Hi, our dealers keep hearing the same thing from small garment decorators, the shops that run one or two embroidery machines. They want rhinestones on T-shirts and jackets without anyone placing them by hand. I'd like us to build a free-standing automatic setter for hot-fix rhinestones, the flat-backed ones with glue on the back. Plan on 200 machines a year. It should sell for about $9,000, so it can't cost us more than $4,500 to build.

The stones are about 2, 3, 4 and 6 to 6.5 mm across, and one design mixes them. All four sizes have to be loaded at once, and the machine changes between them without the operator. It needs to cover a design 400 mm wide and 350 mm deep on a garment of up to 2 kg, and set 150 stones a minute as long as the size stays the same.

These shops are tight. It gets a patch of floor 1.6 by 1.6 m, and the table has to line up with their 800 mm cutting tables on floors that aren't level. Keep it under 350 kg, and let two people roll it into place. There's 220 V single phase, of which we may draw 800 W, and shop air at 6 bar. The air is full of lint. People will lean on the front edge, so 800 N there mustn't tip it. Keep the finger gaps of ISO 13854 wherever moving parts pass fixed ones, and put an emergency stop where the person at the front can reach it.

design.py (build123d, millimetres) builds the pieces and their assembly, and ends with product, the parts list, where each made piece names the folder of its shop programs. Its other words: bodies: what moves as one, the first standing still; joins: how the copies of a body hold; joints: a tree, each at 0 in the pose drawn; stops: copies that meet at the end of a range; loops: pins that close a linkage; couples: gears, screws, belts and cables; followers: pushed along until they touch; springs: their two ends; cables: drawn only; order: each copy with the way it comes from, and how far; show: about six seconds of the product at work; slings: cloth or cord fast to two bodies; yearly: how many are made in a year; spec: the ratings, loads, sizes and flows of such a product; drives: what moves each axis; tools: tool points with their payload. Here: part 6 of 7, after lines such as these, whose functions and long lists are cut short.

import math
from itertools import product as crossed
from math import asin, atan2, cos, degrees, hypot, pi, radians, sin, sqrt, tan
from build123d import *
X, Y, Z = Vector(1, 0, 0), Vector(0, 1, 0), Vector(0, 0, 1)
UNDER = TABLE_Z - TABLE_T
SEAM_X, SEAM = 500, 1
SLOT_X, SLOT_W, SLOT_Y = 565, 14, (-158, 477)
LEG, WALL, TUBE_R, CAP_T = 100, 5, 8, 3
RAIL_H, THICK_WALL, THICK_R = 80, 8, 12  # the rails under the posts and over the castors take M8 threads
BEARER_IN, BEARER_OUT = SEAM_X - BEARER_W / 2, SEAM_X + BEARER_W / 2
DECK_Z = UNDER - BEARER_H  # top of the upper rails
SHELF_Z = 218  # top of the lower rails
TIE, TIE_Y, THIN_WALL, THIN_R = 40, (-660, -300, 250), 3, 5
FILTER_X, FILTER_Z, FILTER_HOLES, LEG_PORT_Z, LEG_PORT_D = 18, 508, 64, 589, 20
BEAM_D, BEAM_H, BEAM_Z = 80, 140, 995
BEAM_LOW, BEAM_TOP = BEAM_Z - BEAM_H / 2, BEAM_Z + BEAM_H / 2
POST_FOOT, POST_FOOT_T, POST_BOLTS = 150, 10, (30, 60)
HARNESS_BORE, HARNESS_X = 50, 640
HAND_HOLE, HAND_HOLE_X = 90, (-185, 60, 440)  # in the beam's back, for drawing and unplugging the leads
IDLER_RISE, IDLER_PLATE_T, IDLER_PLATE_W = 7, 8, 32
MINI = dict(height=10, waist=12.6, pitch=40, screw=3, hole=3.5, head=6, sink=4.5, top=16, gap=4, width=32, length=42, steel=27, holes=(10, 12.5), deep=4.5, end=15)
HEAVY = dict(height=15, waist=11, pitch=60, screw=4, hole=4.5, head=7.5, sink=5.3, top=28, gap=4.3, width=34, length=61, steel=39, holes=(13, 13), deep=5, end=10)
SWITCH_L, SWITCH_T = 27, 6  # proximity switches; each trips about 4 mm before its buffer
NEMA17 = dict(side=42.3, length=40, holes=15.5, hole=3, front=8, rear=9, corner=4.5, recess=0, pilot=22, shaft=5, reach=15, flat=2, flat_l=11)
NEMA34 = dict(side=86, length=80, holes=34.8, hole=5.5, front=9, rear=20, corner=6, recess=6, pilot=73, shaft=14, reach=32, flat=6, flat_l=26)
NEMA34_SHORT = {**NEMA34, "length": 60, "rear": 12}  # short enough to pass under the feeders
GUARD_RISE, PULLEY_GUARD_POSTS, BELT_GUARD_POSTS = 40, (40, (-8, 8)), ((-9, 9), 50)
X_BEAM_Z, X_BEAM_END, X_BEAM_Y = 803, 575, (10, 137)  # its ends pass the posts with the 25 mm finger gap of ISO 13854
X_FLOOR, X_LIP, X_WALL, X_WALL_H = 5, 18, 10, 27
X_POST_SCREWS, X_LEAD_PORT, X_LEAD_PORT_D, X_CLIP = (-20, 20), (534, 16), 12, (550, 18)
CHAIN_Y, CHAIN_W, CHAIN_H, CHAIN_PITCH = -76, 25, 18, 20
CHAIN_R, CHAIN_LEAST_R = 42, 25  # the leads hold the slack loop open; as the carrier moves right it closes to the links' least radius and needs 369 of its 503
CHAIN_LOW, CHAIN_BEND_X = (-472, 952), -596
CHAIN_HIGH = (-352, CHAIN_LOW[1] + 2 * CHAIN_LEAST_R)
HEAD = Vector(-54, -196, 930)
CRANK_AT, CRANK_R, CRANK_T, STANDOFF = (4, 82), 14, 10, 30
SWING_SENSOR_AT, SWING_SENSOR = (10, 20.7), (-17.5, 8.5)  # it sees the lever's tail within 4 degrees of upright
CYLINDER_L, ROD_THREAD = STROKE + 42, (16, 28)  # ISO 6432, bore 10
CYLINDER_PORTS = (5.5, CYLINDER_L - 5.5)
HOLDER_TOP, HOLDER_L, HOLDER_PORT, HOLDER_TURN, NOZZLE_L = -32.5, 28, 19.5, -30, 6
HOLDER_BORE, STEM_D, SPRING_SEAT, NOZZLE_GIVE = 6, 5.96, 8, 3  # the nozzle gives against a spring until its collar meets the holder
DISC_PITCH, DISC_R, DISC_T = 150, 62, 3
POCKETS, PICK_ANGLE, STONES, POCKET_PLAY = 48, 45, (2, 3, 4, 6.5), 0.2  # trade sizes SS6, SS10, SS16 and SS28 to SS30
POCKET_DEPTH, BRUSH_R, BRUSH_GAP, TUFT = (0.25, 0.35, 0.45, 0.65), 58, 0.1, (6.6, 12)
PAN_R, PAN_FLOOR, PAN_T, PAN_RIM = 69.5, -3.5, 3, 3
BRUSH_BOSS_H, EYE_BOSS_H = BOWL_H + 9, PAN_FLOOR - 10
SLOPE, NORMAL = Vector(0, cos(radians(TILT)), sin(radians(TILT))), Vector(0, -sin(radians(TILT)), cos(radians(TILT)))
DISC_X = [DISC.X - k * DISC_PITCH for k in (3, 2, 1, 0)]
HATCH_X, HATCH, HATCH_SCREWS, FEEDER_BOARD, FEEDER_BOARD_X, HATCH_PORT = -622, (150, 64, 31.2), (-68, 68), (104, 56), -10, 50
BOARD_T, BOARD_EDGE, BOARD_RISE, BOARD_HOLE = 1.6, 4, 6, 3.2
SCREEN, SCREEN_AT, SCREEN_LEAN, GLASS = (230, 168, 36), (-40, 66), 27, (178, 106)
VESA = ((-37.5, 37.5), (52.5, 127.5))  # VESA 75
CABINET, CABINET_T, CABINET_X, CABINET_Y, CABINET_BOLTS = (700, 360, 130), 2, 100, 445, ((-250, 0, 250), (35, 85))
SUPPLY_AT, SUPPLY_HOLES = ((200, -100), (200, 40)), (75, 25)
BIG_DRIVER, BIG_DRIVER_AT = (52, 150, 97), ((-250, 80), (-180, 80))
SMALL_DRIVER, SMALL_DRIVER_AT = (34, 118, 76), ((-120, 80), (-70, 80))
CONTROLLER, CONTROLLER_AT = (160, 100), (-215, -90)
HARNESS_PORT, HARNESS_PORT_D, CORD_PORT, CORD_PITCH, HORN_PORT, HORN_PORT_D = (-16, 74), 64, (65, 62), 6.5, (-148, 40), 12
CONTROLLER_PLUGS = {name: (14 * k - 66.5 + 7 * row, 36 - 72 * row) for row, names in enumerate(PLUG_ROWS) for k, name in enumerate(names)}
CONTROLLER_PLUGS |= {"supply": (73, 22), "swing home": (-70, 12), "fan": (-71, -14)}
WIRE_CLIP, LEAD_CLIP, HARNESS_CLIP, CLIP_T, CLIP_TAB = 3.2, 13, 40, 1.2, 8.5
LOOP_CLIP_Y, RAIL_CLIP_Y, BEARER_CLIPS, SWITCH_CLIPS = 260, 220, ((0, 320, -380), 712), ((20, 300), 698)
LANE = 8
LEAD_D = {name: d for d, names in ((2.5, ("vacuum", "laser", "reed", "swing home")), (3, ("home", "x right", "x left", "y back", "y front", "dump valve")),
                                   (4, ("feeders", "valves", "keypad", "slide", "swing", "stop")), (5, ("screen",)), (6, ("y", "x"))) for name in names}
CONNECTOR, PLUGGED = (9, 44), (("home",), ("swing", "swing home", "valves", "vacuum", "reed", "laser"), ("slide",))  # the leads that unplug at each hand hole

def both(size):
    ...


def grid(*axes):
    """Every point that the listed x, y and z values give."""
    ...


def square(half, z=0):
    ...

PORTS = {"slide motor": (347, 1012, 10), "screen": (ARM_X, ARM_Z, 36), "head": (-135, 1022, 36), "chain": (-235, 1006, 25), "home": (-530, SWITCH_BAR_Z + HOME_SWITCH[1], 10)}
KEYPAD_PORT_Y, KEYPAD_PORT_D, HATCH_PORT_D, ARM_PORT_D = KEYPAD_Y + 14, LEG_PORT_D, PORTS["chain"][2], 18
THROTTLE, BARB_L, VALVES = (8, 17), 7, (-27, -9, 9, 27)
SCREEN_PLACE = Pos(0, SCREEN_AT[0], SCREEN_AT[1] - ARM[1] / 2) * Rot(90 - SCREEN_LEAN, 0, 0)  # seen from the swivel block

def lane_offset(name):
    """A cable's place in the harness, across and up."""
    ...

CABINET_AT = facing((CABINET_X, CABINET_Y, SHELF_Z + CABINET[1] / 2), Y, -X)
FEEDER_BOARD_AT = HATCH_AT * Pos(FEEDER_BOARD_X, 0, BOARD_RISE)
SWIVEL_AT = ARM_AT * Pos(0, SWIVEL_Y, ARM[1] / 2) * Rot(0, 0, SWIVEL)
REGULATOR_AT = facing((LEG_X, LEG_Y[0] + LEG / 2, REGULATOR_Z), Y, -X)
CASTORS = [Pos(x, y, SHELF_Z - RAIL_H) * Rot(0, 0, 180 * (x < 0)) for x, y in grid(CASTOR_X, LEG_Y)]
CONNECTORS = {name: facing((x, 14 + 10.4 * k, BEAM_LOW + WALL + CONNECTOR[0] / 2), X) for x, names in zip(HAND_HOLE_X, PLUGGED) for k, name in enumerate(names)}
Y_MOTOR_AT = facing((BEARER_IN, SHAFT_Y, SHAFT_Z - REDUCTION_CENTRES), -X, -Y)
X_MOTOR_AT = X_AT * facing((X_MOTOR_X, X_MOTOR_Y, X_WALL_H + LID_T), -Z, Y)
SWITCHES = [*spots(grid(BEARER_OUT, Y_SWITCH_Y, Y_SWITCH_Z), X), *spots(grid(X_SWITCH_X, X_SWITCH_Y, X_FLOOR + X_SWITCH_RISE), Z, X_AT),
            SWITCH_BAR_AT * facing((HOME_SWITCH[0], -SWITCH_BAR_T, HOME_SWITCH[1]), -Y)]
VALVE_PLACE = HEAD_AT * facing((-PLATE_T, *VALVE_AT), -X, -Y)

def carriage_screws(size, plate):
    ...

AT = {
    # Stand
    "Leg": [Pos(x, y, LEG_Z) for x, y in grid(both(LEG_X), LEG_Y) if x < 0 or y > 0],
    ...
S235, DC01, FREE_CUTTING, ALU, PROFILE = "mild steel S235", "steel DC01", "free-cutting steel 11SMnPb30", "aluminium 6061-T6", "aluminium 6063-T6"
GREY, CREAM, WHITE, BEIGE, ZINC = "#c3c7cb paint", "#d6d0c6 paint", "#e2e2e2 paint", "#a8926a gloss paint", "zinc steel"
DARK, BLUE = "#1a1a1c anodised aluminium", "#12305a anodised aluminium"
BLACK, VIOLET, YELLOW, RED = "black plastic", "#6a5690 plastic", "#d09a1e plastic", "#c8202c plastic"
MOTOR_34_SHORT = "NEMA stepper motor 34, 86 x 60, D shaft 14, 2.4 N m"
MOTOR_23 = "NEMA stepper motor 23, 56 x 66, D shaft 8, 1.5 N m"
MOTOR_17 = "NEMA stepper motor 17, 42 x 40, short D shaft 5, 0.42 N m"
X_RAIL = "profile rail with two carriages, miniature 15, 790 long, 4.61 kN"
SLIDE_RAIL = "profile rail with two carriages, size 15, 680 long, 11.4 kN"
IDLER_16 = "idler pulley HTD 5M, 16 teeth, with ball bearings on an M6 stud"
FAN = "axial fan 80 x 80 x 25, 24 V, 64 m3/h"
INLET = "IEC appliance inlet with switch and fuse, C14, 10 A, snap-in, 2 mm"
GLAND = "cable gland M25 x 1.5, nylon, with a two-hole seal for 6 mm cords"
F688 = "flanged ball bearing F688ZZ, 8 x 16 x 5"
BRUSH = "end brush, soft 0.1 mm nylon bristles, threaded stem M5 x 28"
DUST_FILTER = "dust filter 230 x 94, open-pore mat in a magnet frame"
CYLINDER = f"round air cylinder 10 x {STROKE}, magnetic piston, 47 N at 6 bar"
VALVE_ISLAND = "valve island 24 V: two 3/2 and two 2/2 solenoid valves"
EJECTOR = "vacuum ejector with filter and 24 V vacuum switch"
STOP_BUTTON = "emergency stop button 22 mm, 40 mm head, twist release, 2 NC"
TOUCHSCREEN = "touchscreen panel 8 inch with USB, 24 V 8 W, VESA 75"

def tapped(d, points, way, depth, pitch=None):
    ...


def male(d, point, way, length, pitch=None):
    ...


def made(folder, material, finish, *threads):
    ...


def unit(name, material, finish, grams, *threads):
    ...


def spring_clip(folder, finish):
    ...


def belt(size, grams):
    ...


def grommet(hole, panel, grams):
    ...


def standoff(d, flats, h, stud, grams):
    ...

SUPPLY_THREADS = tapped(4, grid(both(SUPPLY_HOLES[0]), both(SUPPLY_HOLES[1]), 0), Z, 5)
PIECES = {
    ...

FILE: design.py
    "Pulley guard": made("pulley_guard", DC01, GREY),
    "Belt guard": made("belt_guard", DC01, GREY),
    "Guard standoff": standoff(4, 7, GUARD_RISE, 8, 13),
    "Guard screw": {"bought": "ISO7380 M4x8"},
    # X axis
    "X beam": made("x_beam", PROFILE, DARK),
    "X beam screw": {"bought": "ISO4762 M4x12"},
    "X rail": unit(X_RAIL, "bearing steel", "blackened steel", 835),
    "X carriage": unit(X_RAIL, "bearing steel", "blackened steel", 59, tapped(3, carriage_screws(MINI, 0), -Z, MINI["deep"])),
    "X rail screw": {"bought": "ISO4762 M3x10"},
    "X tensioner nut": {"bought": "CLINCH M5"},
    "X motor post": made("x_motor_post", ALU, DARK),
    "X post screw": {"bought": "ISO10642 M4x12"},
    "X lid": made("x_lid", PROFILE, "aluminium"),
    "X motor plate": made("x_motor_plate", PROFILE, "aluminium"),
    "Lid screw": {"bought": "ISO7380 M4x10"},
    "X motor": unit(MOTOR_34_SHORT, "die-cast aluminium and steel", "black paint", 850),
    "X motor stator": unit(MOTOR_34_SHORT, "laminated steel", "black paint", 730),
    "X motor shaft": unit(MOTOR_34_SHORT, "stainless steel 303", "ground steel", 100),
    "X motor screw": {"bought": "ISO4762 M5x25"},
    "X pulley": unit("timing pulley HTD 5M, 24 teeth, 9 mm belt, bore 14", ALU, "aluminium", 38, tapped(5, [(0, 13, 10.5)], -Y, 6)),
    "X pulley set screw": {"bought": "ISO4026 M5x6"},
    "X belt": belt("9 wide, endless, 1920 long", 69),
    "Frame holder": made("frame_holder", S235, "blackened steel"),
    "Holder screw": {"bought": "ISO7380 M3x6"},
    "X belt block": made("x_belt_block", ALU, "aluminium"),
    "Belt block screw": {"bought": "ISO7380 M3x8"},
    "X clamp screw": {"bought": "ISO4762 M3x12"},
    # Cloth frame
    "Frame bar": made("frame_bar", PROFILE, "aluminium"),
    "Frame side": made("frame_side", PROFILE, "aluminium"),
    "Frame boss": made("frame_boss", ALU, "aluminium"),
    "Frame screw": {"bought": "ISO4762 M5x16"},
    "Cloth": {**unit("cloth to be set with stones", "fabric", "#d9cfc3 fabric", 45), "prop": True},
    "Frame glide": unit("self-adhesive hard nylon glide 15 x 1", "PA6", "grey plastic", 0.2),
    "Long clip": spring_clip("long_clip", VIOLET),
    "Short clip": spring_clip("short_clip", VIOLET),
    "Grey clip": spring_clip("short_clip", "#55555c plastic"),
    # Colour slide
    "Slide rail": unit(SLIDE_RAIL, "bearing steel", "ground steel", 985),
    "Slide carriage": unit(SLIDE_RAIL, "bearing steel", "ground steel", 180, tapped(4, carriage_screws(HEAVY, 0), -Z, HEAVY["deep"])),
    "Slide rail screw": {"bought": "ISO4762 M4x20"},
    "Switch bar": made("switch_bar", ALU, DARK),
    "Switch bar screw": {"bought": "ISO10642 M4x16"},
    "Slide roof": made("slide_roof", PROFILE, "aluminium"),
    "Roof screw": {"bought": "ISO7380 M5x10"},
    "Slide cover": made("slide_cover", PROFILE, "aluminium"),
    "Slide cover screw": {"bought": "ISO7380 M4x10"},
    "Slide end plate": made("slide_end_plate", "aluminium 5052-H32", "aluminium"),
    "Slide end cap": made("slide_end_cap", "aluminium 5052-H32", "aluminium"),
    "End plate screw": {"bought": "ISO7380 M3x8"},
    "Slide motor": unit(MOTOR_23, "die-cast aluminium", "aluminium", 106),
    "Slide motor stator": unit(MOTOR_23, "laminated steel", "black paint", 740),
    "Slide motor shaft": unit(MOTOR_23, "stainless steel 303", "ground steel", 35),
    "Slide motor screw": {"bought": "ISO4762 M4x12"},
    "Slide pulley": unit("timing pulley HTD 5M, 16 teeth, 9 mm belt, bore 8", ALU, "aluminium", 17, tapped(4, [(0, 8.5, 10.5)], -Y, 4.5)),
    "Slide pulley set screw": {"bought": "ISO4026 M4x5"},
    "Slide idler stud": unit(IDLER_16, "steel", ZINC, 16, male(6, (0, 0, -IDLER_RISE), -Z, 16)),
    "Slide idler": unit(IDLER_16, ALU, "aluminium", 16),
    "Idler nut": {"bought": "ISO4032 M6"},
    "Slide belt": belt("9 wide, endless, 1160 long", 42),
    "Disc carrier": made("disc_carrier", ALU, "aluminium"),
    "Carrier screw": {"bought": "ISO4762 M4x10"},
    "Lead tie screw": {"bought": "ISO4762 M4x6"},
    "Slide belt clamp": made("slide_belt_clamp", ALU, "aluminium"),
    "Slide clamp screw": {"bought": "ISO4762 M3x12"},
    "Chain anchor": made("chain_anchor", DC01, "blackened steel"),
    "Anchor screw": {"bought": "ISO7380 M4x10"},
    "Chain tow": made("chain_tow", DC01, "blackened steel"),
    "Tow screw": {"bought": "ISO7380 M4x8"},
    "Cable chain": {**unit(f"cable drag chain 14 x 19, bend radius {CHAIN_LEAST_R}, with pivoting end links", "PA6", BLACK, 110), "flexible": True},
    "Chain screw": {"bought": "ISO7380 M3x6"},
    # Feeders
    "Feeder bracket": made("feeder_bracket", "structural steel S355", ZINC),
    "Bracket washer": {"bought": "ISO7089 M4"},
    "Bracket screw": {"bought": "ISO7380 M4x10"},
    "Disc motor": unit(MOTOR_17, "die-cast aluminium", "aluminium", 53, tapped(3, square(NEMA17["holes"]), -Z, 5)),
    "Disc motor stator": unit(MOTOR_17, "laminated steel", "black paint", 220),
    "Disc motor shaft": unit(MOTOR_17, "stainless steel 303", "ground steel", 8),
    "Feeder pan": made("feeder_pan", "ABS", "#e6e1d6 plastic"),
    "Pan insert": {"bought": "INSERT M3x5"},
    "Pan screw": {"bought": "ISO10642 M3x10"},
    "Disc sensor": unit("reflective optical sensor M5, 24 V NPN", "stainless steel", "stainless steel", 3, male(5, (0, 0, 0), Z, PAN_FLOOR - EYE_BOSS_H)),
    "Hub washer": unit("PTFE thrust washer 5.1 x 20 x 0.5", "PTFE", "white plastic", 0.3),
    "Disc hub": made("disc_hub", "brass C360", "brass"),
    "Hub set screw": {"bought": "ISO4026 M4x10"},
    "Drive pin": {"bought": "ISO2338 3x10"},
    "Disc 2 mm": made("disc_2_mm", ALU, BLUE),
    "Disc 3 mm": made("disc_3_mm", ALU, BLUE),
    "Disc 4 mm": made("disc_4_mm", ALU, BLUE),
    "Disc 6 mm": made("disc_6_mm", ALU, BLUE),
    "Grip stud": {"bought": "ISO4762 M3x10"},
    "Hand screw": unit("knurled hand screw M6 x 8, head 16", "stainless steel", "chrome", 10, male(6, (0, 0, 0), -Z, 8)),
    "Feeder bowl": made("feeder_bowl", "acrylic", "clear"),
    "Bowl lip": {**unit("self-adhesive strip brush, soft nylon bristles, 9 high, cut to length", "PA6", "white plastic", 0.3), "flexible": True},
    "Bowl screw": unit("knurled thumb screw M3 x 8, with collar, head 9, nylon", "PA6", "white plastic", 0.7, male(3, (0, 0, 0), -Z, 8)),

    "Brush": unit(BRUSH, "stainless steel", "stainless steel", 4.8, male(5, (0, 0, TUFT[1]), Z, 28)),
    "Brush tuft": unit(BRUSH, "PA6", "white plastic", 0.2),
    "Brush nut": {"bought": "ISO4035 M5"},
    # Head
    "Head flange": made("head_flange", ALU, "aluminium"),
    "Head dowel": {"bought": "ISO2338 5x16"},
    "Head bolt": {"bought": "ISO4762 M5x20"},
    "Root bolt": {"bought": "ISO4762 M6x16"},
    "Head plate": made("head_plate", ALU, "aluminium"),
    "Pivot bearing": unit(F688, "bearing steel", "ground steel", 3),
    "Pivot bearing inner ring": unit(F688, "bearing steel", "ground steel", 1.5),
    "Pivot shaft": made("pivot_shaft", "stainless steel 303", "stainless steel"),
    "Pivot shim": unit("shim ring 8 x 11 x 1", "steel", "ground steel", 0.3),
    "Swing block": made("swing_block", ALU, "aluminium"),
    "Swing lever": made("swing_lever", "steel C45", "blackened steel"),
    "Swing crank": made("swing_crank", "steel C45", "blackened steel"),
    "Swing pin": unit("spring pin ISO 8752 3 x 18", "spring steel", "black steel", 0.6),
    "Crank screw": {"bought": "ISO4762 M4x16"},
    "Swing sensor": unit("inductive proximity switch M5 x 26 with lock nut, 24 V NPN, 1 mm", "stainless steel", "stainless steel", 4, male(5, (0, 0, 0), -Z, -SWING_SENSOR[0])),
    "Swing link": made("swing_link", ALU, "aluminium"),
    "Link bush": unit("sintered bronze bush 5 x 8 x 6", "sintered bronze", "bronze", 1.3),
    "Link pin": unit("shoulder screw 5 x 6, M4", "steel", "black steel", 3.5, male(4, (0, 0, 0), -Z, 7)),
    "Stop block": made("stop_block", ALU, "aluminium"),
    "Stop block screw": {"bought": "ISO4762 M4x20"},
    "Stop screw": {"bought": "ISO4026 M5x16"},
    "Stop nut": {"bought": "ISO4035 M5"},
    "Motor standoff": standoff(4, 7, STANDOFF, 8, 9),
    "Swing motor": unit(MOTOR_23, "die-cast aluminium", "aluminium", 106),
    "Swing motor stator": unit(MOTOR_23, "laminated steel", "black paint", 740),
    "Swing motor shaft": unit(MOTOR_23, "stainless steel 303", "ground steel", 35),
    "Swing motor screw": {"bought": "ISO4762 M4x12"},
    "Plunge cylinder": unit(CYLINDER, "stainless steel 304 and aluminium", "stainless steel", 42, male(12, (0, 0, 0), -Z, 12, 1.25), tapped(5, grid(0, 7.5, CYLINDER_PORTS), -Y, 4.5)),
    "Plunge rod": unit(CYLINDER, "stainless steel", "chrome", 14, male(4, (0, 0, -ROD_THREAD[0]), -Z, 12)),
    "Cylinder nut": {"bought": "ISO4035 M12x1.25"},
    "Throttle": unit("one-way throttle elbow M5, 4 mm tube", "brass", "nickel", 7, male(5, (0, 0, 0), -Z, 4)),
    "Reed switch": unit("reed switch 24 V with snap clip for a 10 mm cylinder", "PA6", BLACK, 5),
    "Rod nut": {"bought": "ISO4035 M4"},
    "Stop collar": made("stop_collar", DC01, "blackened steel"),
    "Stop cushion": unit("self-adhesive urethane washer 14 x 22 x 2", "urethane rubber", "black rubber", 0.5),
    "Pick stop": made("pick_stop", S235, "blackened steel"),
    "Pick stop screw": {"bought": "ISO4762 M5x12"},
    "Nozzle holder": made("nozzle_holder", "stainless steel 303", "stainless steel", tapped(4, [(0, 0, 0)], -Z, SPRING_SEAT), *[tapped(3, [(0, 6 * s, -HOLDER_PORT)], Y * -s, 3) for s in both(1)]),
    "Nozzle": made("nozzle", "steel C45", "ground steel"),
    "Nozzle spring": made("nozzle_spring", "spring steel", "steel"),
    "Nozzle screw": {"bought": "ISO7380 M3x4"},
    "Vacuum barb": unit("barb fitting M3 for 4 mm hose", "brass", "nickel", 0.6, male(3, (0, 0, 0), -Z, 3)),
    "Laser holder": made("laser_holder", ALU, DARK),
    "Laser pointer": unit("red dot laser module 9 x 35, 5 V 1 mW", "brass", "black paint", 10),
    "Laser set screw": {"bought": "ISO4026 M4x5"},
    "Valve island": unit(VALVE_ISLAND, "aluminium", "aluminium", 330),
    "Valve coils": unit(VALVE_ISLAND, "PA6", BLACK, 90),
    "Valve screw": {"bought": "ISO4762 M4x30"},
    "Ejector": unit(EJECTOR, "brass", "brass", 160),
    "Vacuum filter": unit(EJECTOR, "PC", "clear", 6),
    "Vacuum switch": unit(EJECTOR, "PBT", "grey plastic", 20),
    "Ejector screw": {"bought": "ISO4762 M4x30"},
    "Head cover": made("head_cover", DC01, CREAM),
    "Cover bumper": {"bought": "FOOT 12x6"},
    "Link guard": made("link_guard", DC01, CREAM),
    "Head cover screw": {"bought": "ISO7380 M3x6"},
    # Keypad and feeder board
    "Keypad case": made("keypad_case", DC01, WHITE),
    "Keypad back": made("keypad_back", DC01, WHITE),
    "Keypad fascia": made("keypad_fascia", "ABS", "#cfccca plastic"),
    "Keypad foot": made("keypad_foot", ALU, "aluminium"),
    "Keypad bolt": {"bought": "ISO4762 M5x35"},
    "Keypad foot screw": {"bought": "ISO7380 M4x8"},
    "Keypad screw": {"bought": "TAPPING 2.9x6.5"},
    "Keypad standoff": {"bought": "STANDOFF M3x8"},
    "Keypad board": made("keypad_board", "FR4", "green"),
    "Keypad board screw": {"bought": "ISO7380 M3x6"},
    "Function key": unit("tact switch 6 x 6 with square yellow cap", "PA6", YELLOW, 1.5),
    "Arrow key": unit("tact switch 6 x 6 with arrow cap", "PA6", YELLOW, 1),
    "Halt key": unit("tact switch 6 x 6 with square red cap", "PA6", RED, 1.5),
    "Start key": unit("tact switch 6 x 6 with square green cap", "PA6", "#3d7a55 plastic", 1.5),
    "Keypad display": unit("graphic LCD module 128 x 64, blue, I2C, 5 V", "glass", "#3a25e0 plastic", 35),
    "Feeder board": made("feeder_board", "FR4", "green"),
    "Board standoff": standoff(3, 5.5, BOARD_RISE, 6, 1.3),
    "Board screw": {"bought": "ISO7380 M3x5"},
    "Board cover": made("board_cover", DC01, WHITE),
    "Cover standoff": standoff(3, 5.5, 30, 6, 6),
    "Board cover screw": {"bought": "ISO7380 M3x6"},
    # Screen and stop button
    "Screen arm": made("screen_arm", S235, GREY),
    "Arm flange": made("arm_flange", S235, GREY),
    "Arm cap": made("arm_cap", S235, GREY),
    "Stop plate": made("stop_plate", S235, GREY),
    "Stop plate screw": {"bought": "ISO7380 M4x8"},
    "Arm bolt": {"bought": "ISO4762 M8x20"},
    "Stop label": unit("yellow legend disc 60 for a 22 mm button", "PVC", "#e3c000 plastic", 3),
    "Emergency stop": unit(STOP_BUTTON, "pa6", BLACK, 14, male(22, (0, 0, -13), Z, 12.5, 1.5)),
    "Emergency stop head": unit(STOP_BUTTON, "pa6", RED, 14),
    "Emergency stop nut": unit(STOP_BUTTON, "pa6", "grey plastic", 4, tapped(22, [(0, 0, -8)], Z, 6, 1.5)),
    "Emergency stop contacts": unit(STOP_BUTTON, "pa6", "grey plastic", 28),
    "Swivel block": made("swivel_block", ALU, "aluminium"),
    "Screen bracket": made("screen_bracket", S235, WHITE),
    "Swivel screw": {"bought": "ISO10642 M4x16"},
    "Swivel limit screw": {"bought": "ISO4762 M5x16"},
    "Swivel sleeve": unit("spacer sleeve 8.4 x 14 x 56", "steel", ZINC, 43),
    "Swivel knob": unit("lobed clamping knob 40 with stud M8 x 70", "PA6 and steel", BLACK, 42, male(8, (0, 0, -40), -Z, 30)),
    "Touchscreen": unit(TOUCHSCREEN, "ABS", "#dddddd plastic", 600, tapped(4, grid(*VESA, -SCREEN[2]), Z, 8)),
    "Touchscreen bezel": unit(TOUCHSCREEN, "ABS", BLACK, 300),
    "Touchscreen panel": unit(TOUCHSCREEN, "PET", "#8fa6d6 plastic", 100),
    "Screen screw": {"bought": "ISO7380 M4x12"},
    # Cabinet, mains and air
    "Cabinet": made("cabinet", DC01, GREY),
    "Cabinet bolt": {"bought": "ISO4762 M5x8"},
    "Cabinet nut": {"bought": "CLINCH M4"},
    "Cabinet standoff": {"bought": "STANDOFF M3x8"},
    "Cabinet door": made("cabinet_door", DC01, GREY),
    "Lint filter": unit(DUST_FILTER, "foam", "black foam", 2),
    "Filter magnet": unit(DUST_FILTER, "ferrite magnet", BLACK, 60),
    "Door nut": {"bought": "CLINCH M4"},
    "Door screw": {"bought": "ISO7380 M4x8"},
    "Motor supply": unit("enclosed power supply 48 V 350 W, 7.3 A, 215 x 115 x 30", "aluminium", "aluminium", 760, SUPPLY_THREADS),
    "Logic supply": unit("enclosed power supply 24 V 200 W, 8.8 A, 215 x 115 x 30", "aluminium", "aluminium", 660, SUPPLY_THREADS),
    "Supply screw": {"bought": "ISO7380 M4x6"},
    "Frame driver": unit("stepper driver DM860, 24 to 80 V, 7.2 A", "aluminium", "black paint", 570),
    "Head driver": unit("stepper driver DM542, 20 to 50 V, 4.2 A", "aluminium", "black paint", 280),
    "Generator": unit("ultrasonic generator module 220 V, 40 kHz, 200 W", "aluminium", "aluminium", 1200),
    "Contactor": unit("contactor 4 poles 9 A, coil 24 V DC", "PA6", "grey plastic", 230),
    "Unit screw": {"bought": "ISO4762 M4x8"},
    "Controller board": made("controller_board", "FR4", "green"),
    "Earth tag": unit("ring terminal M4 for an earth wire", "copper", "tin", 0.4),
    "Earth lock washer": unit("toothed lock washer DIN 6798 A 4.3", "spring steel", ZINC, 0.1),
    "Earth screw": {"bought": "ISO4762 M4x6"},
    "Stand earth screw": {"bought": "ISO4762 M4x8"},
    "Fan": unit(FAN, "pbt, glass-filled", BLACK, 43.5),
    "Fan rotor": unit(FAN, "pbt, glass-filled, on a steel ring magnet", BLACK, 30),
    "Fan leads": unit(FAN, "copper wire in pvc", RED, 0.18),
    "Fan nut": {"bought": "ISO4032 M4"},
    "Fan screw": {"bought": "ISO7380 M4x12"},
    "Mains inlet": unit(INLET, "pa6", BLACK, 27),
    "Mains rocker": unit(INLET, "pc", RED, 1.5),
    "Harness grommet": unit(f"membrane cable entry grommet for a {HARNESS_PORT_D} mm hole, {CABINET_T} mm panel, up to 24 cables", "rubber", "black rubber", 12),
    "Horn grommet": grommet(HORN_PORT_D, CABINET_T, 0.7),
    "Cord gland": unit(GLAND, "PA6", BLACK, 20, male(25, (0, 0, 0), -Z, 9, 1.5)),
    "Gland nut": unit("nylon locknut M25 x 1.5", "PA6", BLACK, 2.8, tapped(25, [(0, 0, 0)], Z, 6, 1.5)),
    "X grommet": grommet(X_LEAD_PORT_D, X_WALL, 1.2),
    "Leg grommet": grommet(LEG_PORT_D, WALL, 1.6),
    "Keypad grommet": grommet(KEYPAD_PORT_D, WALL, 1.6),
    "Lead grommet": grommet(PORTS["home"][2], WALL, 0.8),
    "Chain grommet": grommet(HATCH_PORT_D, WALL, 2),
    "Bundle grommet": grommet(PORTS["head"][2], WALL, 3),
    "Arm grommet": grommet(ARM_PORT_D, THIN_WALL, 1.2),
    "Post grommet": grommet(HARNESS_BORE, WALL, 4),
    "Foot grommet": grommet(HARNESS_BORE, POST_FOOT_T, 6),
    "Rail grommet": grommet(HARNESS_BORE, THICK_WALL, 5),
    "Hand hole plug": unit(f"push-in blind grommet for a {HAND_HOLE} mm hole, {WALL} mm panel", "rubber", "grey rubber", 22),
    "Lead connector": unit("keyed in-line plug and socket, 8 mm snap-in, 60 V 3 A", "PA6", BLACK, 6),
    "Harness clip": unit("nylon cable clamp for a 40 mm bundle, M4", "PA6", BLACK, 2.5),
    "Lead clip": unit("nylon cable clamp for a 13 mm bundle, M4", "PA6", BLACK, 1),
    "Wire clip": unit("nylon cable clamp for a 3 mm lead, M4", "PA6", BLACK, 0.5),
    "Clip screw": {"bought": "ISO7380 M4x8"},
    "Mains filter": unit("mains filter 250 V 10 A in a steel case", "steel", "#c9a27c paint", 450),
    "Filter screw": {"bought": "ISO7380 M4x8"},
    "Air regulator": unit("filter regulator G1/4 with gauge and 24 V dump valve, 0.3 to 0.5 MPa", "aluminium", "aluminium", 480),
    "Regulator screw": {"bought": "ISO4762 M5x10"},
}


def copies(*names):
    """A piece's name stands for all of its copies."""
    return [c for n in names for c in ([f"{n}-{k + 1}" for k in range(len(AT[n]))] if n in AT else [n])]


def some(name, first, count):
    return [f"{name}-{first + k}" for k in range(count)]


def place_of(copy):
    name, _, number = copy.rpartition("-")
    return AT[name][int(number) - 1]


def point(place, *at):
    return (place * Pos(*at)).position


def axis(place, way=Z):
    return Vector(*[round(v, 6) for v in point(place, *way) - place.position])


BODIES = {
    "stand": copies("Beam"),
    "fork 1": copies("Castor fork-1"),
    "fork 2": copies("Castor fork-2"),
    "fork 3": copies("Castor fork-3"),
    "fork 4": copies("Castor fork-4"),
    "wheel 1": copies("Castor wheel-1"),
    "wheel 2": copies("Castor wheel-2"),
    "wheel 3": copies("Castor wheel-3"),
    "wheel 4": copies("Castor wheel-4"),
    "gantry": copies("Y carriage", "End stop-5", "End stop-6", "Buffer-5", "Buffer-6", "End stop screw-9", "End stop screw-10", "End stop screw-11", "End stop screw-12",
        "Y blade", "Blade screw", "Idler plate-3", "Tension lug-3", "Tensioner screw-9", "Tensioner screw-10", "Tensioner screw-11", "Tensioner screw-12",
        "Tensioner washer-9", "Tensioner washer-10", "Tensioner washer-11", "Tensioner washer-12", "Pull screw-3", "Idler stud-3", "Belt pad", "Belt clamp-1",
        "Belt clamp-2", "Y clamp screw", "Proximity switch-3", "Proximity switch-4", "X switch spacer", "X switch screw", "X beam", "X beam screw", "X rail",
        "X rail screw", "X tensioner nut", "X motor post", "X post screw", "X lid", "X motor plate", "Lid screw", "X motor", "X motor stator", "X motor screw", "X belt",
        "X grommet", "Lead clip-1", "Clip screw-1"),
    "cross shaft": copies("Shaft bearing inner ring", "Shaft spacer", "Wheel spacer", "Drive shaft", "Shaft coupling", "Cross shaft", "Y pulley", "Y wheel", "Pulley pin"),
    "y rotor": copies("Y motor shaft", "Y pinion", "Pinion set screw"),
    "left idler": copies("Idler-1"),
    "right idler": copies("Idler-2"),
    "x idler": copies("Idler-3"),
    "cloth frame": copies("Belt clamp-3", "X carriage", "Frame holder", "Holder screw", "X belt block", "Belt block screw", "X clamp screw", "Frame bar", "Frame side",
        "Frame boss", "Frame screw", "Cloth", "Frame glide", "Long clip", "Short clip", "Grey clip"),
    "x rotor": copies("X motor shaft", "X pulley", "X pulley set screw"),
    "carrier": copies("Slide carriage", "Disc carrier", "Carrier screw", "Lead tie screw", "Slide belt clamp", "Slide clamp screw", "Chain tow", "Tow screw", "Chain screw-1",
        "Chain screw-2", "Feeder bracket", "Bracket washer", "Bracket screw", "Disc motor", "Disc motor stator", "Feeder pan", "Pan screw", "Disc sensor", "Feeder bowl",
        "Pan insert", "Bowl lip", "Bowl screw", "Brush", "Brush tuft", "Brush nut"),
    "slide rotor": copies("Slide motor shaft", "Slide pulley", "Slide pulley set screw"),
    "slide idler": copies("Slide idler"),
    "disc 1": copies("Disc motor shaft-1", "Hub washer-1", "Disc hub-1", "Hub set screw-1", "Drive pin-1", "Disc 2 mm", "Grip stud-1", "Grip stud-2", "Hand screw-1"),
    "disc 2": copies("Disc motor shaft-2", "Hub washer-2", "Disc hub-2", "Hub set screw-2", "Drive pin-2", "Disc 3 mm", "Grip stud-3", "Grip stud-4", "Hand screw-2"),
    "disc 3": copies("Disc motor shaft-3", "Hub washer-3", "Disc hub-3", "Hub set screw-3", "Drive pin-3", "Disc 4 mm", "Grip stud-5", "Grip stud-6", "Hand screw-3"),
    "disc 4": copies("Disc motor shaft-4", "Hub washer-4", "Disc hub-4", "Hub set screw-4", "Drive pin-4", "Disc 6 mm", "Grip stud-7", "Grip stud-8", "Hand screw-4"),
    "swing arm": copies("Pivot bearing inner ring", "Pivot shaft", "Pivot shim", "Swing block", "Swing lever", "Swing pin", "Link pin-1",
        "Plunge cylinder", "Cylinder nut", "Throttle", "Reed switch"),
    "crank": copies("Swing crank", "Crank screw", "Link pin-2", "Swing motor shaft"),
    "link": copies("Swing link", "Link bush"),
    "plunger": copies("Plunge rod", "Rod nut", "Stop collar", "Stop cushion", "Nozzle holder", "Nozzle spring", "Nozzle screw", "Vacuum barb"),
    "nozzle": copies("Nozzle"),
    "left stop head": copies("Emergency stop head-1"),
    "right stop head": copies("Emergency stop head-2"),
}


def hinge(body, on, place, way, **more):
    return {"name": body, "type": "hinge", "on": on, "moves": body, "at": list(place.position), "axis": list(way), **more}


def slide(name, body, on, place, way, travel):
    return {"name": name, "type": "slide", "on": on, "moves": body, "at": list(place.position), "axis": list(way), "range": list(travel)}


def joined(how, first, *others):
    return [[first, other, how] for other in copies(*others)]


def paired(how, a, b):
    return [[p, q, how] for p, q in zip(copies(*a), copies(*b))]


LEGS = ["Leg-1", "Leg-2", "Filter leg-1", "Leg-3"]
POST_RAILS = ("Left post rail", "Right post rail")
SHAFTS = ("Cross shaft", "Drive shaft", "Drive shaft")
KEYS = ("Function key", "Arrow key", "Halt key", "Start key", "Keypad display")
JOINS = [
    # MIG fillet welds of stand, bridge, screen arm and the caps' lugs; TIG welds at the cloth frame's mitres
    *paired("weld", LEGS, ["Leg cap"]), *paired("weld", LEGS, ["Sole plate"]), *paired("weld", ["Leg cap"], ["Wing prop"]),
    *[j for k, leg in enumerate(LEGS) for j in joined("weld", leg, POST_RAILS[k // 2], f"Side rail-{k // 2 + 1}", ("Castor rail", "Cross rail")[k % 2], ("Horn rail", "Cabinet rail")[k % 2])],
    *joined("weld", "Left bearer-1", "Horn rail", "Cross rail", "Tie", "Y rail pad-1", *some("Bearer cap", 1, 2), *some("Cleat", 1, 3), *some("Outrigger", 1, 2)),
    *joined("weld", "Right bearer-1", "Horn rail", "Cross rail", "Tie", "Y rail pad-2", *some("Bearer cap", 3, 2), *some("Cleat", 4, 3), *some("Outrigger", 3, 2)),
    *[j for k, arm in enumerate(copies("Outrigger")) for j in joined("weld", arm, *some("Cleat", 7 + 2 * k, 2))],
    *[j for k, rail in enumerate(copies(*POST_RAILS)) for j in joined("weld", rail, *some("Rail prop", 1 + 3 * k, 3))],
    *joined("weld", "Beam-1", "Post", "Slide rail pad", "Arm pad"), *paired("weld", ["Post"], ["Post foot"]),
    *joined("weld", "Screen arm-1", "Arm flange", "Arm cap"), *[j for k, cap in enumerate(copies("Beam cap")) for j in joined("weld", cap, *some("Cap lug", 1 + 2 * k, 2))],
    *joined("weld", "Frame bar-1", "Frame side", "Frame boss"), *joined("weld", "Frame bar-2", "Frame side"),
    *joined("clamp", "Cloth-1", "Long clip", "Short clip", "Grey clip"),
    *paired("snap", ["Long clip", "Short clip", "Grey clip"], ["Frame bar-2", "Frame bar-1", "Frame side"]),
    *paired("press", ["Shaft bearing"], ["Bearing cartridge"]), *paired("press", SHAFTS, ["Pulley pin"]), *joined("clamp", "Shaft coupling-1", "Cross shaft", "Drive shaft"),
    *paired("press", SHAFTS, ["Shaft bearing inner ring"]),  # a push fit on h6 shafting with retaining compound
    *paired("press", ["Drive pin"], ["Disc hub"]), *[[insert, f"Feeder pan-{k // 2 + 1}", "press"] for k, insert in enumerate(copies("Pan insert"))], *joined("press", "Head flange-1", "Head dowel"),
    *joined("press", "Head plate-1", "Pivot bearing"), *joined("press", "Swing link-1", "Link bush"),
    *joined("press", "Pivot shaft-1", "Swing pin"), ["Swing crank-1", "Swing motor shaft-1", "clamp"],
    *joined("press", "X beam-1", "X tensioner nut"), *joined("press", "Keypad case-1", "Keypad standoff"), *joined("solder", "Keypad board-1", *KEYS),
    *joined("press", "Cabinet-1", "Cabinet nut", "Cabinet standoff"), *joined("press", "Cabinet door-1", "Door nut"),
    *paired("glue", ["Keypad fascia", "Buffer", "Stop cushion", "Cover bumper"], ["Keypad case", "End stop", "Stop collar", "Head cover"]), *paired("glue", ["Bowl lip"], ["Feeder bowl"]), *joined("glue", "Frame bar-2", "Frame glide"),
    *joined("glue", "Touchscreen bezel-1", "Touchscreen", "Touchscreen panel"),
    ["Reed switch-1", "Plunge cylinder-1", "snap"], ["Mains inlet-1", "Cabinet-1", "snap"], ["Filter magnet-1", "Cabinet door-1", "magnet"],
    *[[connector, "Beam-1", "rests"] for connector in copies("Lead connector")],
]


def put(way, travel, *names):
    return {"put": copies(*names), "from": list(way), "travel": travel}


def led(name, *moves):
    return {"put": copies(name), "path": [list(m) for m in moves]}


def laid(how, *names):
    return {"put": copies(*names), "in_place": how}


def driven(*names, travel=35):
    """Steps for fasteners and rings, which each come in along their own axis."""
    ways = {}
    for copy in copies(*names):
        ways.setdefault(tuple(axis(place_of(copy))), []).append(copy)
    return [put(way, travel, *same) for way, same in ways.items()]


def rail_screws(name, shift):
    """The screws that a carriage covers go in with the carriages pushed along the rail."""
    carriages = copies(f"{name} carriage")
    covered = [s for s in copies(f"{name} rail screw") if any((place_of(s).position - place_of(c).position).length < 37 for c in carriages)]
    free = [s for s in copies(f"{name} rail screw") if s not in covered]
    return [*driven(*free), *[{**step, "aside": {c: list(shift) for c in carriages}} for step in driven(*covered)]]


def end_stops(first, count):
    return [*driven(*some("End stop", first, count)), *driven(*some("Buffer", first, count), *some("End stop screw", 2 * first - 1, 2 * count))]


def group(name, first, *steps):
    return {"group": name, "steps": [{"put": copies(*first)}, *steps]}


def motor(name, k=1):
    return [f"{name} motor{part}-{k}" for part in ("", " stator", " shaft")]


def y_side(k):
    out = X * (2 * k - 3)
    return [put(out, 30, f"Y rail-{k}", *some("Y carriage", 2 * k - 1, 2)), put(out, 30, f"Y blade-{k}"),
            put(out, 30, f"Bearing cartridge-{k}", f"Idler plate-{k}", f"Tension lug-{k}"),
            put(out, 30, f"Shaft bearing-{k}", f"Shaft bearing inner ring-{k}"), put(out, 30, f"Idler stud-{k}", f"Idler-{k}")]


def earth(k, screw):
    return [*driven(f"Earth tag-{k}"), *driven(f"Earth lock washer-{k}"), *driven(screw)]


def beam_cap(k):
    out = X * (2 * k - 3)
    return [group(f"beam cap {k}", [f"Beam cap-{k}"], put(-out, 20, *some("Cap lug", 2 * k - 1, 2))), put(out, 40, f"@beam cap {k}"), *driven(*some("Cap screw", 2 * k - 1, 2))]


def stop_button(k):
    out = X * (2 * k - 3)
    return [group(f"stop button {k}", [f"Stop plate-{k}"], put(out, 20, f"Stop label-{k}"), put(out, 40, f"Emergency stop-{k}", f"Emergency stop head-{k}"),
                  put(-out, 40, f"Emergency stop nut-{k}"), put(-out, 40, f"Emergency stop contacts-{k}")),
            put(out, 60, f"@stop button {k}"), *driven(*some("Stop plate screw", 2 * k - 1, 2))]


def feeder(k):
    """The hub is pushed down on its washer and locked there, so disc and bowl both take their height from the pan's floor."""
    return [group(f"feeder {k}", [f"Feeder bracket-{k}"], put(-NORMAL, 30, *motor("Disc", k)), put(NORMAL, 30, f"Feeder pan-{k}"),
                  *driven(*some("Pan insert", 2 * k - 1, 2), *some("Pan screw", 4 * k - 3, 4), f"Hub washer-{k}"), put(-NORMAL, 20, f"Disc sensor-{k}"),
                  group(f"hub {k}", [f"Disc hub-{k}"], *driven(f"Drive pin-{k}", f"Hub set screw-{k}")), put(NORMAL, 30, f"@hub {k}"),
                  put(NORMAL, 30, f"Disc {int(STONES[k - 1])} mm"), *driven(f"Hand screw-{k}", *some("Grip stud", 2 * k - 1, 2)),
                  group(f"bowl {k}", [f"Feeder bowl-{k}"], put(-NORMAL, 20, f"Bowl lip-{k}"), put(-NORMAL, 45, f"Brush-{k}", f"Brush tuft-{k}"), *driven(f"Brush nut-{k}")),
                  put(NORMAL, 40, f"@bowl {k}"), *driven(*some("Bowl screw", 2 * k - 1, 2))),
            put(-Y, 150, f"@feeder {k}")]


# Set screws in metal and all screws on motors, rails, the horn's mount and moving parts get medium thread locker; rod, barb and the nozzle's screw get thread sealant
# No liquid goes on a screw or nut that touches a feeder's pan or bowl: the pan screws come with a dry, plastic-safe locking coat and are tightened to 0.25 N m
ORDER = [
    # The stand is welded in a jig
    {"put": ["Horn rail-1"]}, put(-X, 50, "Leg-1"), put(X, 50, "Filter leg"), put(-Y, 120, "Castor rail"), put(Y, 50, *POST_RAILS, "Side rail"),
    put(Y, 50, "Leg-2", "Leg-3"), put(Y, 120, "Cross rail", "Cabinet rail"), put(Z, 20, "Leg cap"), put(Z, 20, "Wing prop", "Rail prop"), put(-Z, 20, "Sole plate"),
    group("left bearer", ["Left bearer"], put(-X, 20, "Y rail pad-1", *some("Outrigger", 1, 2)), put(X, 20, *some("Cleat", 1, 3))), put(Z, 120, "@left bearer"),
    group("right bearer", ["Right bearer"], put(X, 20, "Y rail pad-2", *some("Outrigger", 3, 2)), put(-X, 20, *some("Cleat", 4, 3))), put(Z, 120, "@right bearer"),
    put(Z, 60, "Tie", *some("Cleat", 7, 8)), put(-Y, 20, "Bearer cap-1", "Bearer cap-3"), put(Y, 20, "Bearer cap-2", "Bearer cap-4"),
    put(-Z, 20, "Foot nut"), *[put(-Z, 100, f"Foot-{k}", f"Foot base-{k}") for k in range(1, 5)],
    *[put(-Z, 20, f"Castor-{k}", f"Castor fork-{k}", f"Castor wheel-{k}") for k in range(1, 5)],
    *[led(screw, -Z * 14, Y * 3 * round((place_of(screw).position - CASTORS[k // 4].position).Y)) for k, screw in enumerate(copies("Castor screw"))],
    # Y axis
    *y_side(1)[:1], *y_side(2)[:1], *rail_screws("Y", Y * 200), *end_stops(1, 4), *y_side(1)[1:], *y_side(2)[1:],
    put(-X, 30, "Bearing cartridge-3"), put(-X, 30, "Shaft bearing-3", "Shaft bearing inner ring-3"), *driven(*some("Tensioner washer", 1, 8)),
    *driven("Blade screw", travel=150), *driven("Cartridge screw", *some("Tensioner screw", 1, 8), *some("Pull screw", 1, 2), *some("Proximity switch", 1, 2)),
    *driven("Wire clip"), *driven(*some("Switch screw", 1, 2), *some("Clip screw", 8, 2)),
    group("y drive", ["Y motor plate"], put(X, 40, *motor("Y")), *driven("Y motor screw", travel=90), put(-X, 40, "Y pinion"), *driven("Pinion set screw")),
    put(-X, 100, "@y drive"), *driven("Motor plate washer"), *driven("Motor plate screw"),
    put(X, 200, "Drive shaft"), put(-X, 80, "Wheel spacer"), put(-X, 70, "Y wheel"), *driven("Pulley pin-3"),
    laid("wound", "Reduction belt"),  # here and below, an endless belt is slipped over its pulleys while slack and then tightened
    *driven("Guard standoff"), put(-X, 80, "Belt guard"), put(-X, 40, "Shaft coupling"), put(-X, 950, "Cross shaft"),
    *driven("Shaft spacer"), *driven("Y pulley"), *driven(*some("Pulley pin", 1, 2)), put(-X, 25, "Belt pad-1"), put(X, 25, "Belt pad-2"), laid("wound", "Y belt"),
    led("Belt clamp-1", -Z * 8, -X * 28), led("Belt clamp-2", -Z * 8, X * 28), *driven("Y clamp screw"),
    led("Pulley guard-1", -X * 45, Z * 120), led("Pulley guard-2", X * 45, Z * 120), put(-X, 170, "Pulley guard-3"), put(X, 170, "Pulley guard-4"), *driven("Guard screw", travel=12),
    # The horn's mount
    *driven("Horn pillar"), *driven("Pillar screw", travel=100), *driven("Seat nut-1", "Seat nut-3"), put(Z, 40, "Horn seat"), *driven("Seat nut-2", "Seat nut-4"),
    # Cabinet, mains and air
    group("cabinet", ["Cabinet"], *driven("Cabinet nut"), put(-Y, 20, "Cabinet standoff")), put(Y, 200, "@cabinet"), *driven("Cabinet bolt"),
    put(X, 40, "Mains inlet", "Mains rocker"), *driven("Harness grommet", "Horn grommet", "Leg grommet", "Cord gland"), *driven("Gland nut", travel=15),
    group("fan", ["Fan", "Fan rotor", "Fan leads"], put(-Y, 20, *some("Fan nut", 1, 2)), put(Y, 20, *some("Fan nut", 3, 2))), put(Y, 140, "@fan"), *driven("Fan screw"),
    put(Y, 140, "Motor supply", "Logic supply", "Frame driver", "Head driver", "Generator", "Contactor", "Controller board"),
    *driven("Supply screw", "Unit screw", *some("Board screw", 1, 6)), *earth(1, "Earth screw-1"), *earth(2, "Earth screw-2"), *earth(4, "Stand earth screw"),
    group("door", ["Cabinet door"], *driven("Door nut"), *earth(3, "Earth screw-3")), put(Y, 40, "@door"), put(Y, 20, "Lint filter", "Filter magnet"),
    *driven("Door screw", "Mains filter", "Air regulator"), *driven("Filter screw", "Regulator screw", travel=60),
    *driven("Harness clip", *some("Lead clip", 2, 5), travel=120), *[led(screw, -Z * 150, X * 250) for screw in some("Clip screw", 2, 2)], *driven(*some("Clip screw", 4, 4)),
    # Bridge and table
    group("bridge", ["Beam"], *driven("Arm pad", "Slide rail pad"), put(-Z, 20, "Post"), put(-Z, 20, "Post foot"), *driven("Foot grommet"), led("Post grommet", Z * 12, X * 100)),
    put(Z, 200, "@bridge"), *driven("Post washer"), *driven("Post bolt"),
    *driven("Keypad grommet", "Lead grommet", "Chain grommet", "Bundle grommet", "Rail grommet"),
    *[led(connector, Z * 60, Y * 100) for connector in copies("Lead connector")], *driven("Hand hole plug"), *beam_cap(1), *beam_cap(2),
    led("Left wing", Z * 40, X * 110, -Y * 1400), led("Right wing", Z * 40, -X * 110, -Y * 1400), led("Middle panel", Z * 40, -Y * 1400),
    *driven("Table screw", travel=20),
    # The ultrasonic stack goes in through the hatch, and the pillars' nuts then set its height from below
    group("stack", ["Horn"], put(-Z, 20, "Transducer")), put(Z, 120, "@stack"), put(Z, 40, "Horn ring"), *driven("Ring screw", travel=50), put(Z, 20, "Table insert"), *driven("Insert screw"),
    # X axis, built on a bench
    group("x axis", ["X beam"], *driven("X tensioner nut"), put(Z, 40, "X rail", "X carriage"), *rail_screws("X", X * -120), *end_stops(5, 2), *driven("X switch spacer", "X grommet"),
          put(Z, 40, "X motor post", "Idler plate-3", "Tension lug-3", *some("Proximity switch", 3, 2)),
          *driven("X post screw", "X switch screw"), put(Z, 40, "Idler stud-3", "Idler-3"), put(Z, 20, "X motor plate"), *driven("Lid screw-9"),
          group("x drive", motor("X"), put(-Z, 40, "X pulley"), *driven("X pulley set screw")), put(Z, 40, "@x drive"), *driven("X motor screw", travel=100),
          group("holder", ["Frame holder"], put(-Z, 20, "X belt block"), *driven("Belt block screw")), put(Z, 40, "@holder"), *driven("Holder screw"),
          laid("wound", "X belt"), *driven(*some("Tensioner washer", 9, 4)), *driven(*some("Tensioner screw", 11, 2), "Pull screw-3"), *driven(*some("Tensioner screw", 9, 2)),
          led("Belt clamp-3", Y * 8, Z * 40), *driven("X clamp screw", travel=70), put(Z, 20, "X lid"), *driven(*some("Lid screw", 1, 8), "Lead clip-1"), *driven("Clip screw-1")),
    led("@x axis", Z * 5, Y * 700), *driven("X beam screw", travel=45),
    # Colour slide and feeders
    put(-Y, 60, "Switch bar"), *driven("Switch bar screw", "Proximity switch-5"), *driven("Switch screw-3"),
    group("roof", ["Slide roof"], put(-Z, 30, "Slide idler stud", "Slide idler"), *driven("Idler nut")), put(Z, 100, "@roof"), *driven("Roof screw", travel=70),
    put(-Y, 70, "Slide rail", "Slide carriage"), *rail_screws("Slide", X * 97), *end_stops(7, 2),
    group("slide drive", motor("Slide"), put(-Z, 40, "Slide pulley"), *driven("Slide pulley set screw")), put(Z, 120, "@slide drive"), *driven("Slide motor screw", travel=80),
    put(-Y, 60, "Slide belt clamp"), laid("wound", "Slide belt"), put(-Y, 60, "Disc carrier"), *driven("Carrier screw", "Lead tie screw", "Slide clamp screw"),
    put(-Y, 60, "Chain tow"), *driven("Tow screw", travel=50), *feeder(1), *feeder(2), *feeder(3), *feeder(4), *driven("Bracket washer", travel=10), *driven("Bracket screw", travel=12),
    put(Z, 60, "Slide cover"), put(X, 20, "Slide end plate"), put(Z, 60, "Slide end cap"), *driven("Slide cover screw", "End plate screw"), put(Z, 20, "Chain anchor"), *driven("Anchor screw"),
    laid("wound", "Cable chain"), *driven("Chain screw", travel=20),  # the chain is unrolled into place
    # Head, built on a bench
    group("head", ["Head plate"], put(Y, 20, "Head flange"), *driven("Root bolt"), put(Y, 20, "Head dowel"),
          put(X, 20, "Pivot bearing-1", "Pivot bearing inner ring-1"), put(-X, 20, "Pivot bearing-2", "Pivot bearing inner ring-2"),
          put(X, 40, "Pivot shaft"), *driven("Pivot shim"), put(-X, 30, "Swing lever"), put(X, 30, "Swing block"), *driven("Swing pin", "Swing sensor"),
          put(-X, 30, "Stop block", "Motor standoff"), *driven("Stop block screw", "Stop screw"), *driven("Stop nut"),
          group("link", ["Swing link"], *driven("Link bush"), put(X, 20, "Swing crank"), *driven("Link pin-2")), put(-X, 40, "@link"), *driven("Link pin-1"),
          put(-X, 50, *motor("Swing")), *driven("Swing motor screw", "Crank screw", travel=80),
          put(X, 30, "Pick stop"), *driven("Pick stop screw"),
          put(Z, 50, "Plunge cylinder", "Plunge rod"), *driven("Cylinder nut", "Throttle"), put(-X, 14, "Reed switch"),
          *[put(-Z, 20, name) for name in ("Rod nut", "Stop collar", "Stop cushion", "Nozzle holder", "Nozzle spring", "Nozzle")],
          *driven("Vacuum barb", "Nozzle screw", travel=10), put(X, 30, "Laser holder"), *driven("Laser pointer"), *driven("Laser set screw")),
    put(-Y, 250, "@head"), *driven("Head bolt"), put(-X, 60, "Valve island", "Valve coils"), put(X, 60, "Ejector", "Vacuum filter", "Vacuum switch"), *driven("Valve screw", "Ejector screw"),
    group("cover", ["Head cover"], put(-Z, 20, "Cover bumper")), put(-Y, 90, "@cover"), put(-Y, 90, "Link guard"), *driven("Head cover screw"),
    # Keypad, feeder board, screen
    put(Z, 20, "Keypad foot"), *driven("Keypad bolt", travel=40),
    group("keypad", ["Keypad case"], put(-Y, 20, "Keypad standoff"), put(-Y, 20, "Keypad fascia"),
          group("keys", ["Keypad board"], put(-Y, 20, *KEYS)), put(Y, 50, "@keys"), *driven("Keypad board screw")),
    put(Z, 50, "@keypad"), put(Y, 30, "Keypad back"), *driven("Keypad foot screw", "Keypad screw", "Cover standoff", "Board standoff"), put(Z, 40, "Feeder board"), *driven(*some("Board screw", 7, 4)),
    put(Z, 40, "Board cover"), *driven("Board cover screw"),
    group("arm", ["Screen arm"], put(Y, 20, "Arm flange"), put(-Y, 20, "Arm cap")), put(-Y, 100, "@arm"), *driven("Arm bolt", "Arm grommet"),
    *stop_button(1), *stop_button(2),
    group("screen", ["Screen bracket"], put(-Z, 20, "Swivel block"), *driven("Swivel screw", "Swivel limit screw"),
          put(axis(SWIVEL_AT * SCREEN_PLACE), 60, "Touchscreen", "Touchscreen bezel", "Touchscreen panel"), *driven("Screen screw")), put(Z, 60, "@screen"),
    *driven("Swivel sleeve", travel=60), *driven("Swivel knob", travel=75),
    # Cloth frame
    group("cloth frame", ["Frame bar-1"], put(-X, 40, "Frame side-1"), put(X, 40, "Frame side-2"), put(-Y, 40, "Frame bar-2"), put(Z, 20, "Frame boss"), put(-Z, 20, "Frame glide")),
    put(-Y, 750, "@cloth frame"), *driven("Frame screw", travel=30),
    laid("wound", "Cloth"), put(Z, 16, "Long clip", "Short clip", "Grey clip"),  # the cloth is laid over the frame
]


# Cables and air tubes

def lead(d, *marks, finish="black rubber", radius=0):
    """A cable through rounded corners; a body's name among the marks holds for the corners after it."""
    body, corners = "stand", []
    for mark in marks:
        if isinstance(mark, str):
            body = mark
        else:
            corners.append((body, Vector(mark)))
    legs = [b - a for (_, a), (_, b) in zip(corners, corners[1:])]
    ways = [leg.normalized() for leg in legs]
    turns = [0, *[tan(radians(u.get_angle(v)) / 2) for u, v in zip(ways, ways[1:])], 0]
    room = [0.97 * leg.length / (a + b or 1) for leg, a, b in zip(legs, turns, turns[1:])]
    through = [(*corners[0], ways[0])]
    for k, (body, p) in enumerate(corners[1:-1]):
        back = min(room[k], room[k + 1], radius or 4.5 * d) * turns[k + 1]
        through += [(body, p - ways[k] * back, ways[k]), (body, p + ways[k + 1] * back, ways[k + 1])][:1 + (back > 0.01)]
    through.append((*corners[-1], ways[-1]))
    return {"d": d, "finish": finish, "through": [[b, [round(v, 2) for v in p], [round(v, 4) for v in way]] for b, p, way in through]}


def strand(route, offset):
    """The corners of one cable in a bundle that follows the route."""
    route = [Vector(p) for p in route]
    ways = [(b - a).normalized() for a, b in zip(route, route[1:])]
    corners = [route[0] + offset]
    for corner, way, onward in zip(route[1:], ways, ways[1:] + ways[-1:]):
        corners.append(corners[-1] + way * ((corner - corners[-1]).dot(way + onward) / way.dot(way + onward)))
    return corners


def inside(*at):
    return point(CABINET_AT, *at)


def plug(name):
    return Vector(*CONTROLLER_AT, CABINET_T + BOARD_RISE + BOARD_T) + CONTROLLER_PLUGS[name]


def terminal(supply, k):
    return Vector(*SUPPLY_AT[supply], CABINET_T) + (-99, 9.5 * k, 20)


def driver_terminal(k, y, below=0):
    size, at = (BIG_DRIVER, SMALL_DRIVER)[k // 2], (BIG_DRIVER_AT + SMALL_DRIVER_AT)[k]
    return Vector(*at, CABINET_T) + (6, max(y, 16 - size[1] / 2), size[2] - below)


def jumper(d, a, b, h, finish="grey rubber"):
    """A lead between two terminals in the cabinet, h off its back panel."""
    elbow = [inside(a.X, b.Y, h)] * (min(abs(a.X - b.X), abs(a.Y - b.Y)) > 8 * d)
    return lead(d, inside(*a), inside(a.X, a.Y, h), *elbow, inside(b.X, b.Y, h), inside(*b), finish=finish)


DRIVERS = ("y", "x", "slide", "swing")
WALL_X, RAIL_LOW = CABINET_X + CABINET[0] / 2, DECK_Z - RAIL_H
HARNESS_OUT, HARNESS_Z = inside(-CABINET[0] / 2, HARNESS_PORT[0], HARNESS_PORT[1] - 1.5 * LANE), RAIL_LOW - CLIP_T - HARNESS_CLIP / 2
HARNESS = [HARNESS_OUT, HARNESS_OUT + X * 45, (WALL_X + 45, 400, HARNESS_OUT.Z), (HARNESS_X, 400, HARNESS_OUT.Z), (HARNESS_X, 330, HARNESS_Z),
           (HARNESS_X, BEAM_D / 2, HARNESS_Z), (HARNESS_X, BEAM_D / 2, BEAM_Z - 15), (0, BEAM_D / 2, BEAM_Z - 15)]


def lane(name):
    """Where a cable passes the harness grommet."""
    return Vector(-CABINET[0] / 2, *HARNESS_PORT) + (0, *lane_offset(name))


def from_cabinet(name, out=0):
    """From a driver or a plug of the controller to the grommet, and so far out of it."""
    port = lane(name)
    start = driver_terminal(DRIVERS.index(name), -100) if name in DRIVERS else plug(name)
    corners = [start] * (name not in DRIVERS) + [(start.X, start.Y, port.Z), (start.X, port.Y, port.Z)] + [port - X * out] * (out > 0)
    return [inside(*p) for p in corners]


def to_beam(name, x, y, z):
    """Up the right post and along the beam to the point where the cable turns out of it."""
    *run, top, _ = strand(HARNESS, inside(*lane(name)) - HARNESS_OUT)[1:]
    if name == "air":
        outlet = point(REGULATOR_AT, 40, 0, 55)
        run = [outlet, outlet + Y * 40, (top.X, top.Y, outlet.Z + 50)]
    else:
        run = from_cabinet(name) + run
    return [*run, *([(top.X, top.Y, z)] if x > SEAM_X else [top, (x + 150, top.Y, top.Z), (x + 60, y, z)]), (x, y, z)]


def out_of_beam(name, port, dx, dz, out):
    x, z, _ = PORTS[port]
    return [*to_beam(name, x + dx, 30 if name == "air" else 22, z + dz), (x + dx, -out, z + dz)]


def plugged(name, port, dx, dz, out, *marks, radius=0):
    """A lead in two lengths: from the cabinet to its connector at a hand hole, and from there out of the beam."""
    (x, z, _), at = PORTS[port], CONNECTORS[name].position
    *run, top, _, _, _ = to_beam(name, *at)
    socket, tail = at + X * CONNECTOR[1] / 2, at - X * CONNECTOR[1] / 2
    return [lead(LEAD_D[name], *run, top, (at.X + 150, top.Y, top.Z), socket + X * 30, socket),
            lead(LEAD_D[name], tail, tail - X * 15, (x + dx + 35, 22, z + dz), (x + dx, 22, z + dz), (x + dx, -out, z + dz), *marks, radius=radius)]


def on_head(*corners):
    return [HEAD + p for p in corners]


def arch(valve, top, *marks):
    """An air tube from a valve's outlet over the head plate."""
    port = point(VALVE_PLACE, VALVES[valve], 28, 10)
    return lead(4, port, port + Z * top, *marks, finish="white plastic", radius=40)


CHAIN_TOP = CHAIN_LOW[1] + 2 * CHAIN_R

CHAIN_WAY = [(HATCH_X + HATCH_PORT, BEAM_D / 2, BEAM_TOP + 24), (HATCH_X + HATCH_PORT, BEAM_D / 2, PORTS["chain"][1]), (PORTS["chain"][0] + 3, BEAM_D / 2, PORTS["chain"][1]),
             *[(x, CHAIN_Y, z) for x, z in (PORTS["chain"][:2], (CHAIN_HIGH[0] - CHAIN_PITCH, CHAIN_HIGH[1]), (CHAIN_BEND_X + 50, CHAIN_TOP), (CHAIN_BEND_X - CHAIN_R, CHAIN_TOP),
                                            (CHAIN_BEND_X - CHAIN_R, CHAIN_LOW[1]), (DISC_X[0] + 45, CHAIN_LOW[1]), (DISC_X[0] + DISC_PITCH / 2, 920))]]


def through_chain(d, k, level, board_plug, place, turn, end):
    """From the feeder board through the cable chain to a part of feeder k."""
    run = strand(CHAIN_WAY, (level, 4.4 * (1.5 - k), 0))
    start, turn = point(FEEDER_BOARD_AT, *board_plug, BOARD_T), point(place, *turn)
    return lead(d, start, (start.X, start.Y, run[0].Z), run[0], (run[0].X, run[0].Y, start.Z), *run[1:7], "carrier", *run[7:], (run[-1].X, turn.Y, turn.Z), turn, point(place, *end), radius=CHAIN_R)


X_LOOP = [(550, 400, 560), (SEAM_X - 15, 400, 560), (SEAM_X - 15, 400, DECK_Z - 8), (SEAM_X - 15, LOOP_CLIP_Y - 40, DECK_Z - 8), (SEAM_X - 15, LOOP_CLIP_Y - 40, 450),
          *[(SLOT_X + x, X_BEAM_Y[1] + 8, z) for x, z in ((8, 450), (8, 755), (0, UNDER - 2), (0, X_BEAM_Z + 42))]]


def to_gantry(name, out, offset):
    """A loop hangs from the right bearer and rises through the table's slot to the clip on the X beam."""
    *start, last = from_cabinet(name, out)
    run = strand(X_LOOP, offset)
    return [*start, last, (last.X, last.Y, run[0].Z), (last.X, run[0].Y, run[0].Z), *run[1:5], "gantry", *run[5:]], run[-1]


def x_leads():
    run, top = to_gantry("x", 100, (0, 0, 3))
    cap = point(X_MOTOR_AT, NEMA34_SHORT["side"] / 2, 20, NEMA34_SHORT["rear"] / 2 - NEMA34_SHORT["length"])
    behind, port, lip, floor = X_BEAM_Y[1] + 20, X_BEAM_Z + X_LEAD_PORT[1], X_BEAM_Y[0] + X_FLOOR + 1.5, X_BEAM_Z + X_FLOOR + 1.5
    leads = [lead(LEAD_D["x"], *run[:-1], (top.X, top.Y, cap.Z), cap + Y * 32, cap)]
    for s, name, switch in ((-1, "x left", SWITCHES[2]), (1, "x right", SWITCHES[3])):
        run, top = to_gantry(name, 111 - 3 * s, (0, 1.7 * s, -2))
        x, end = X_LEAD_PORT[0] - 1.6 * s, point(switch, SWITCH_L / 2, 0, SWITCH_T / 2)
        along = [(x, 90, port), (x, 50, floor), (x, lip, floor), (end.X + 60, lip, floor), end + X * 20] if s < 0 else [(x, end.Y, end.Z)]
        leads.append(lead(LEAD_D[name], *run, (x, behind, top.Z), (x, behind, port), *along, end))
    return leads


def y_switch_lead(name, switch, y):
    *start, last = from_cabinet(name, BEARER_OUT + SWITCH_T / 2 - WALL_X)
    end = point(switch, SWITCH_L / 2, 0, SWITCH_T / 2)
    along = [(end.X, y, DECK_Z + 6), (end.X, end.Y + 16, DECK_Z + 6), end + Y * 16] if end.Y < 0 else [(end.X, y, end.Z)]
    return lead(LEAD_D[name], *start, last, (last.X, y, last.Z), *along, end)


def y_motor_lead():
    *start, last = from_cabinet("y", 80)
    cap = point(Y_MOTOR_AT, 0, -NEMA34["side"] / 2, NEMA34["rear"] / 2 - NEMA34["length"])
    return lead(LEAD_D["y"], *start, last, (cap.X, cap.Y, last.Z), cap)


def dump_valve_lead():
    *start, last = from_cabinet("dump valve", 127)
    valve = point(REGULATOR_AT, 37, -15, 33)
    return lead(LEAD_D["dump valve"], *start, last, (last.X, last.Y, 300), (last.X, 420, 260), (valve.X, 340, SHELF_Z + 2), (valve.X, valve.Y, SHELF_Z + 2), valve)
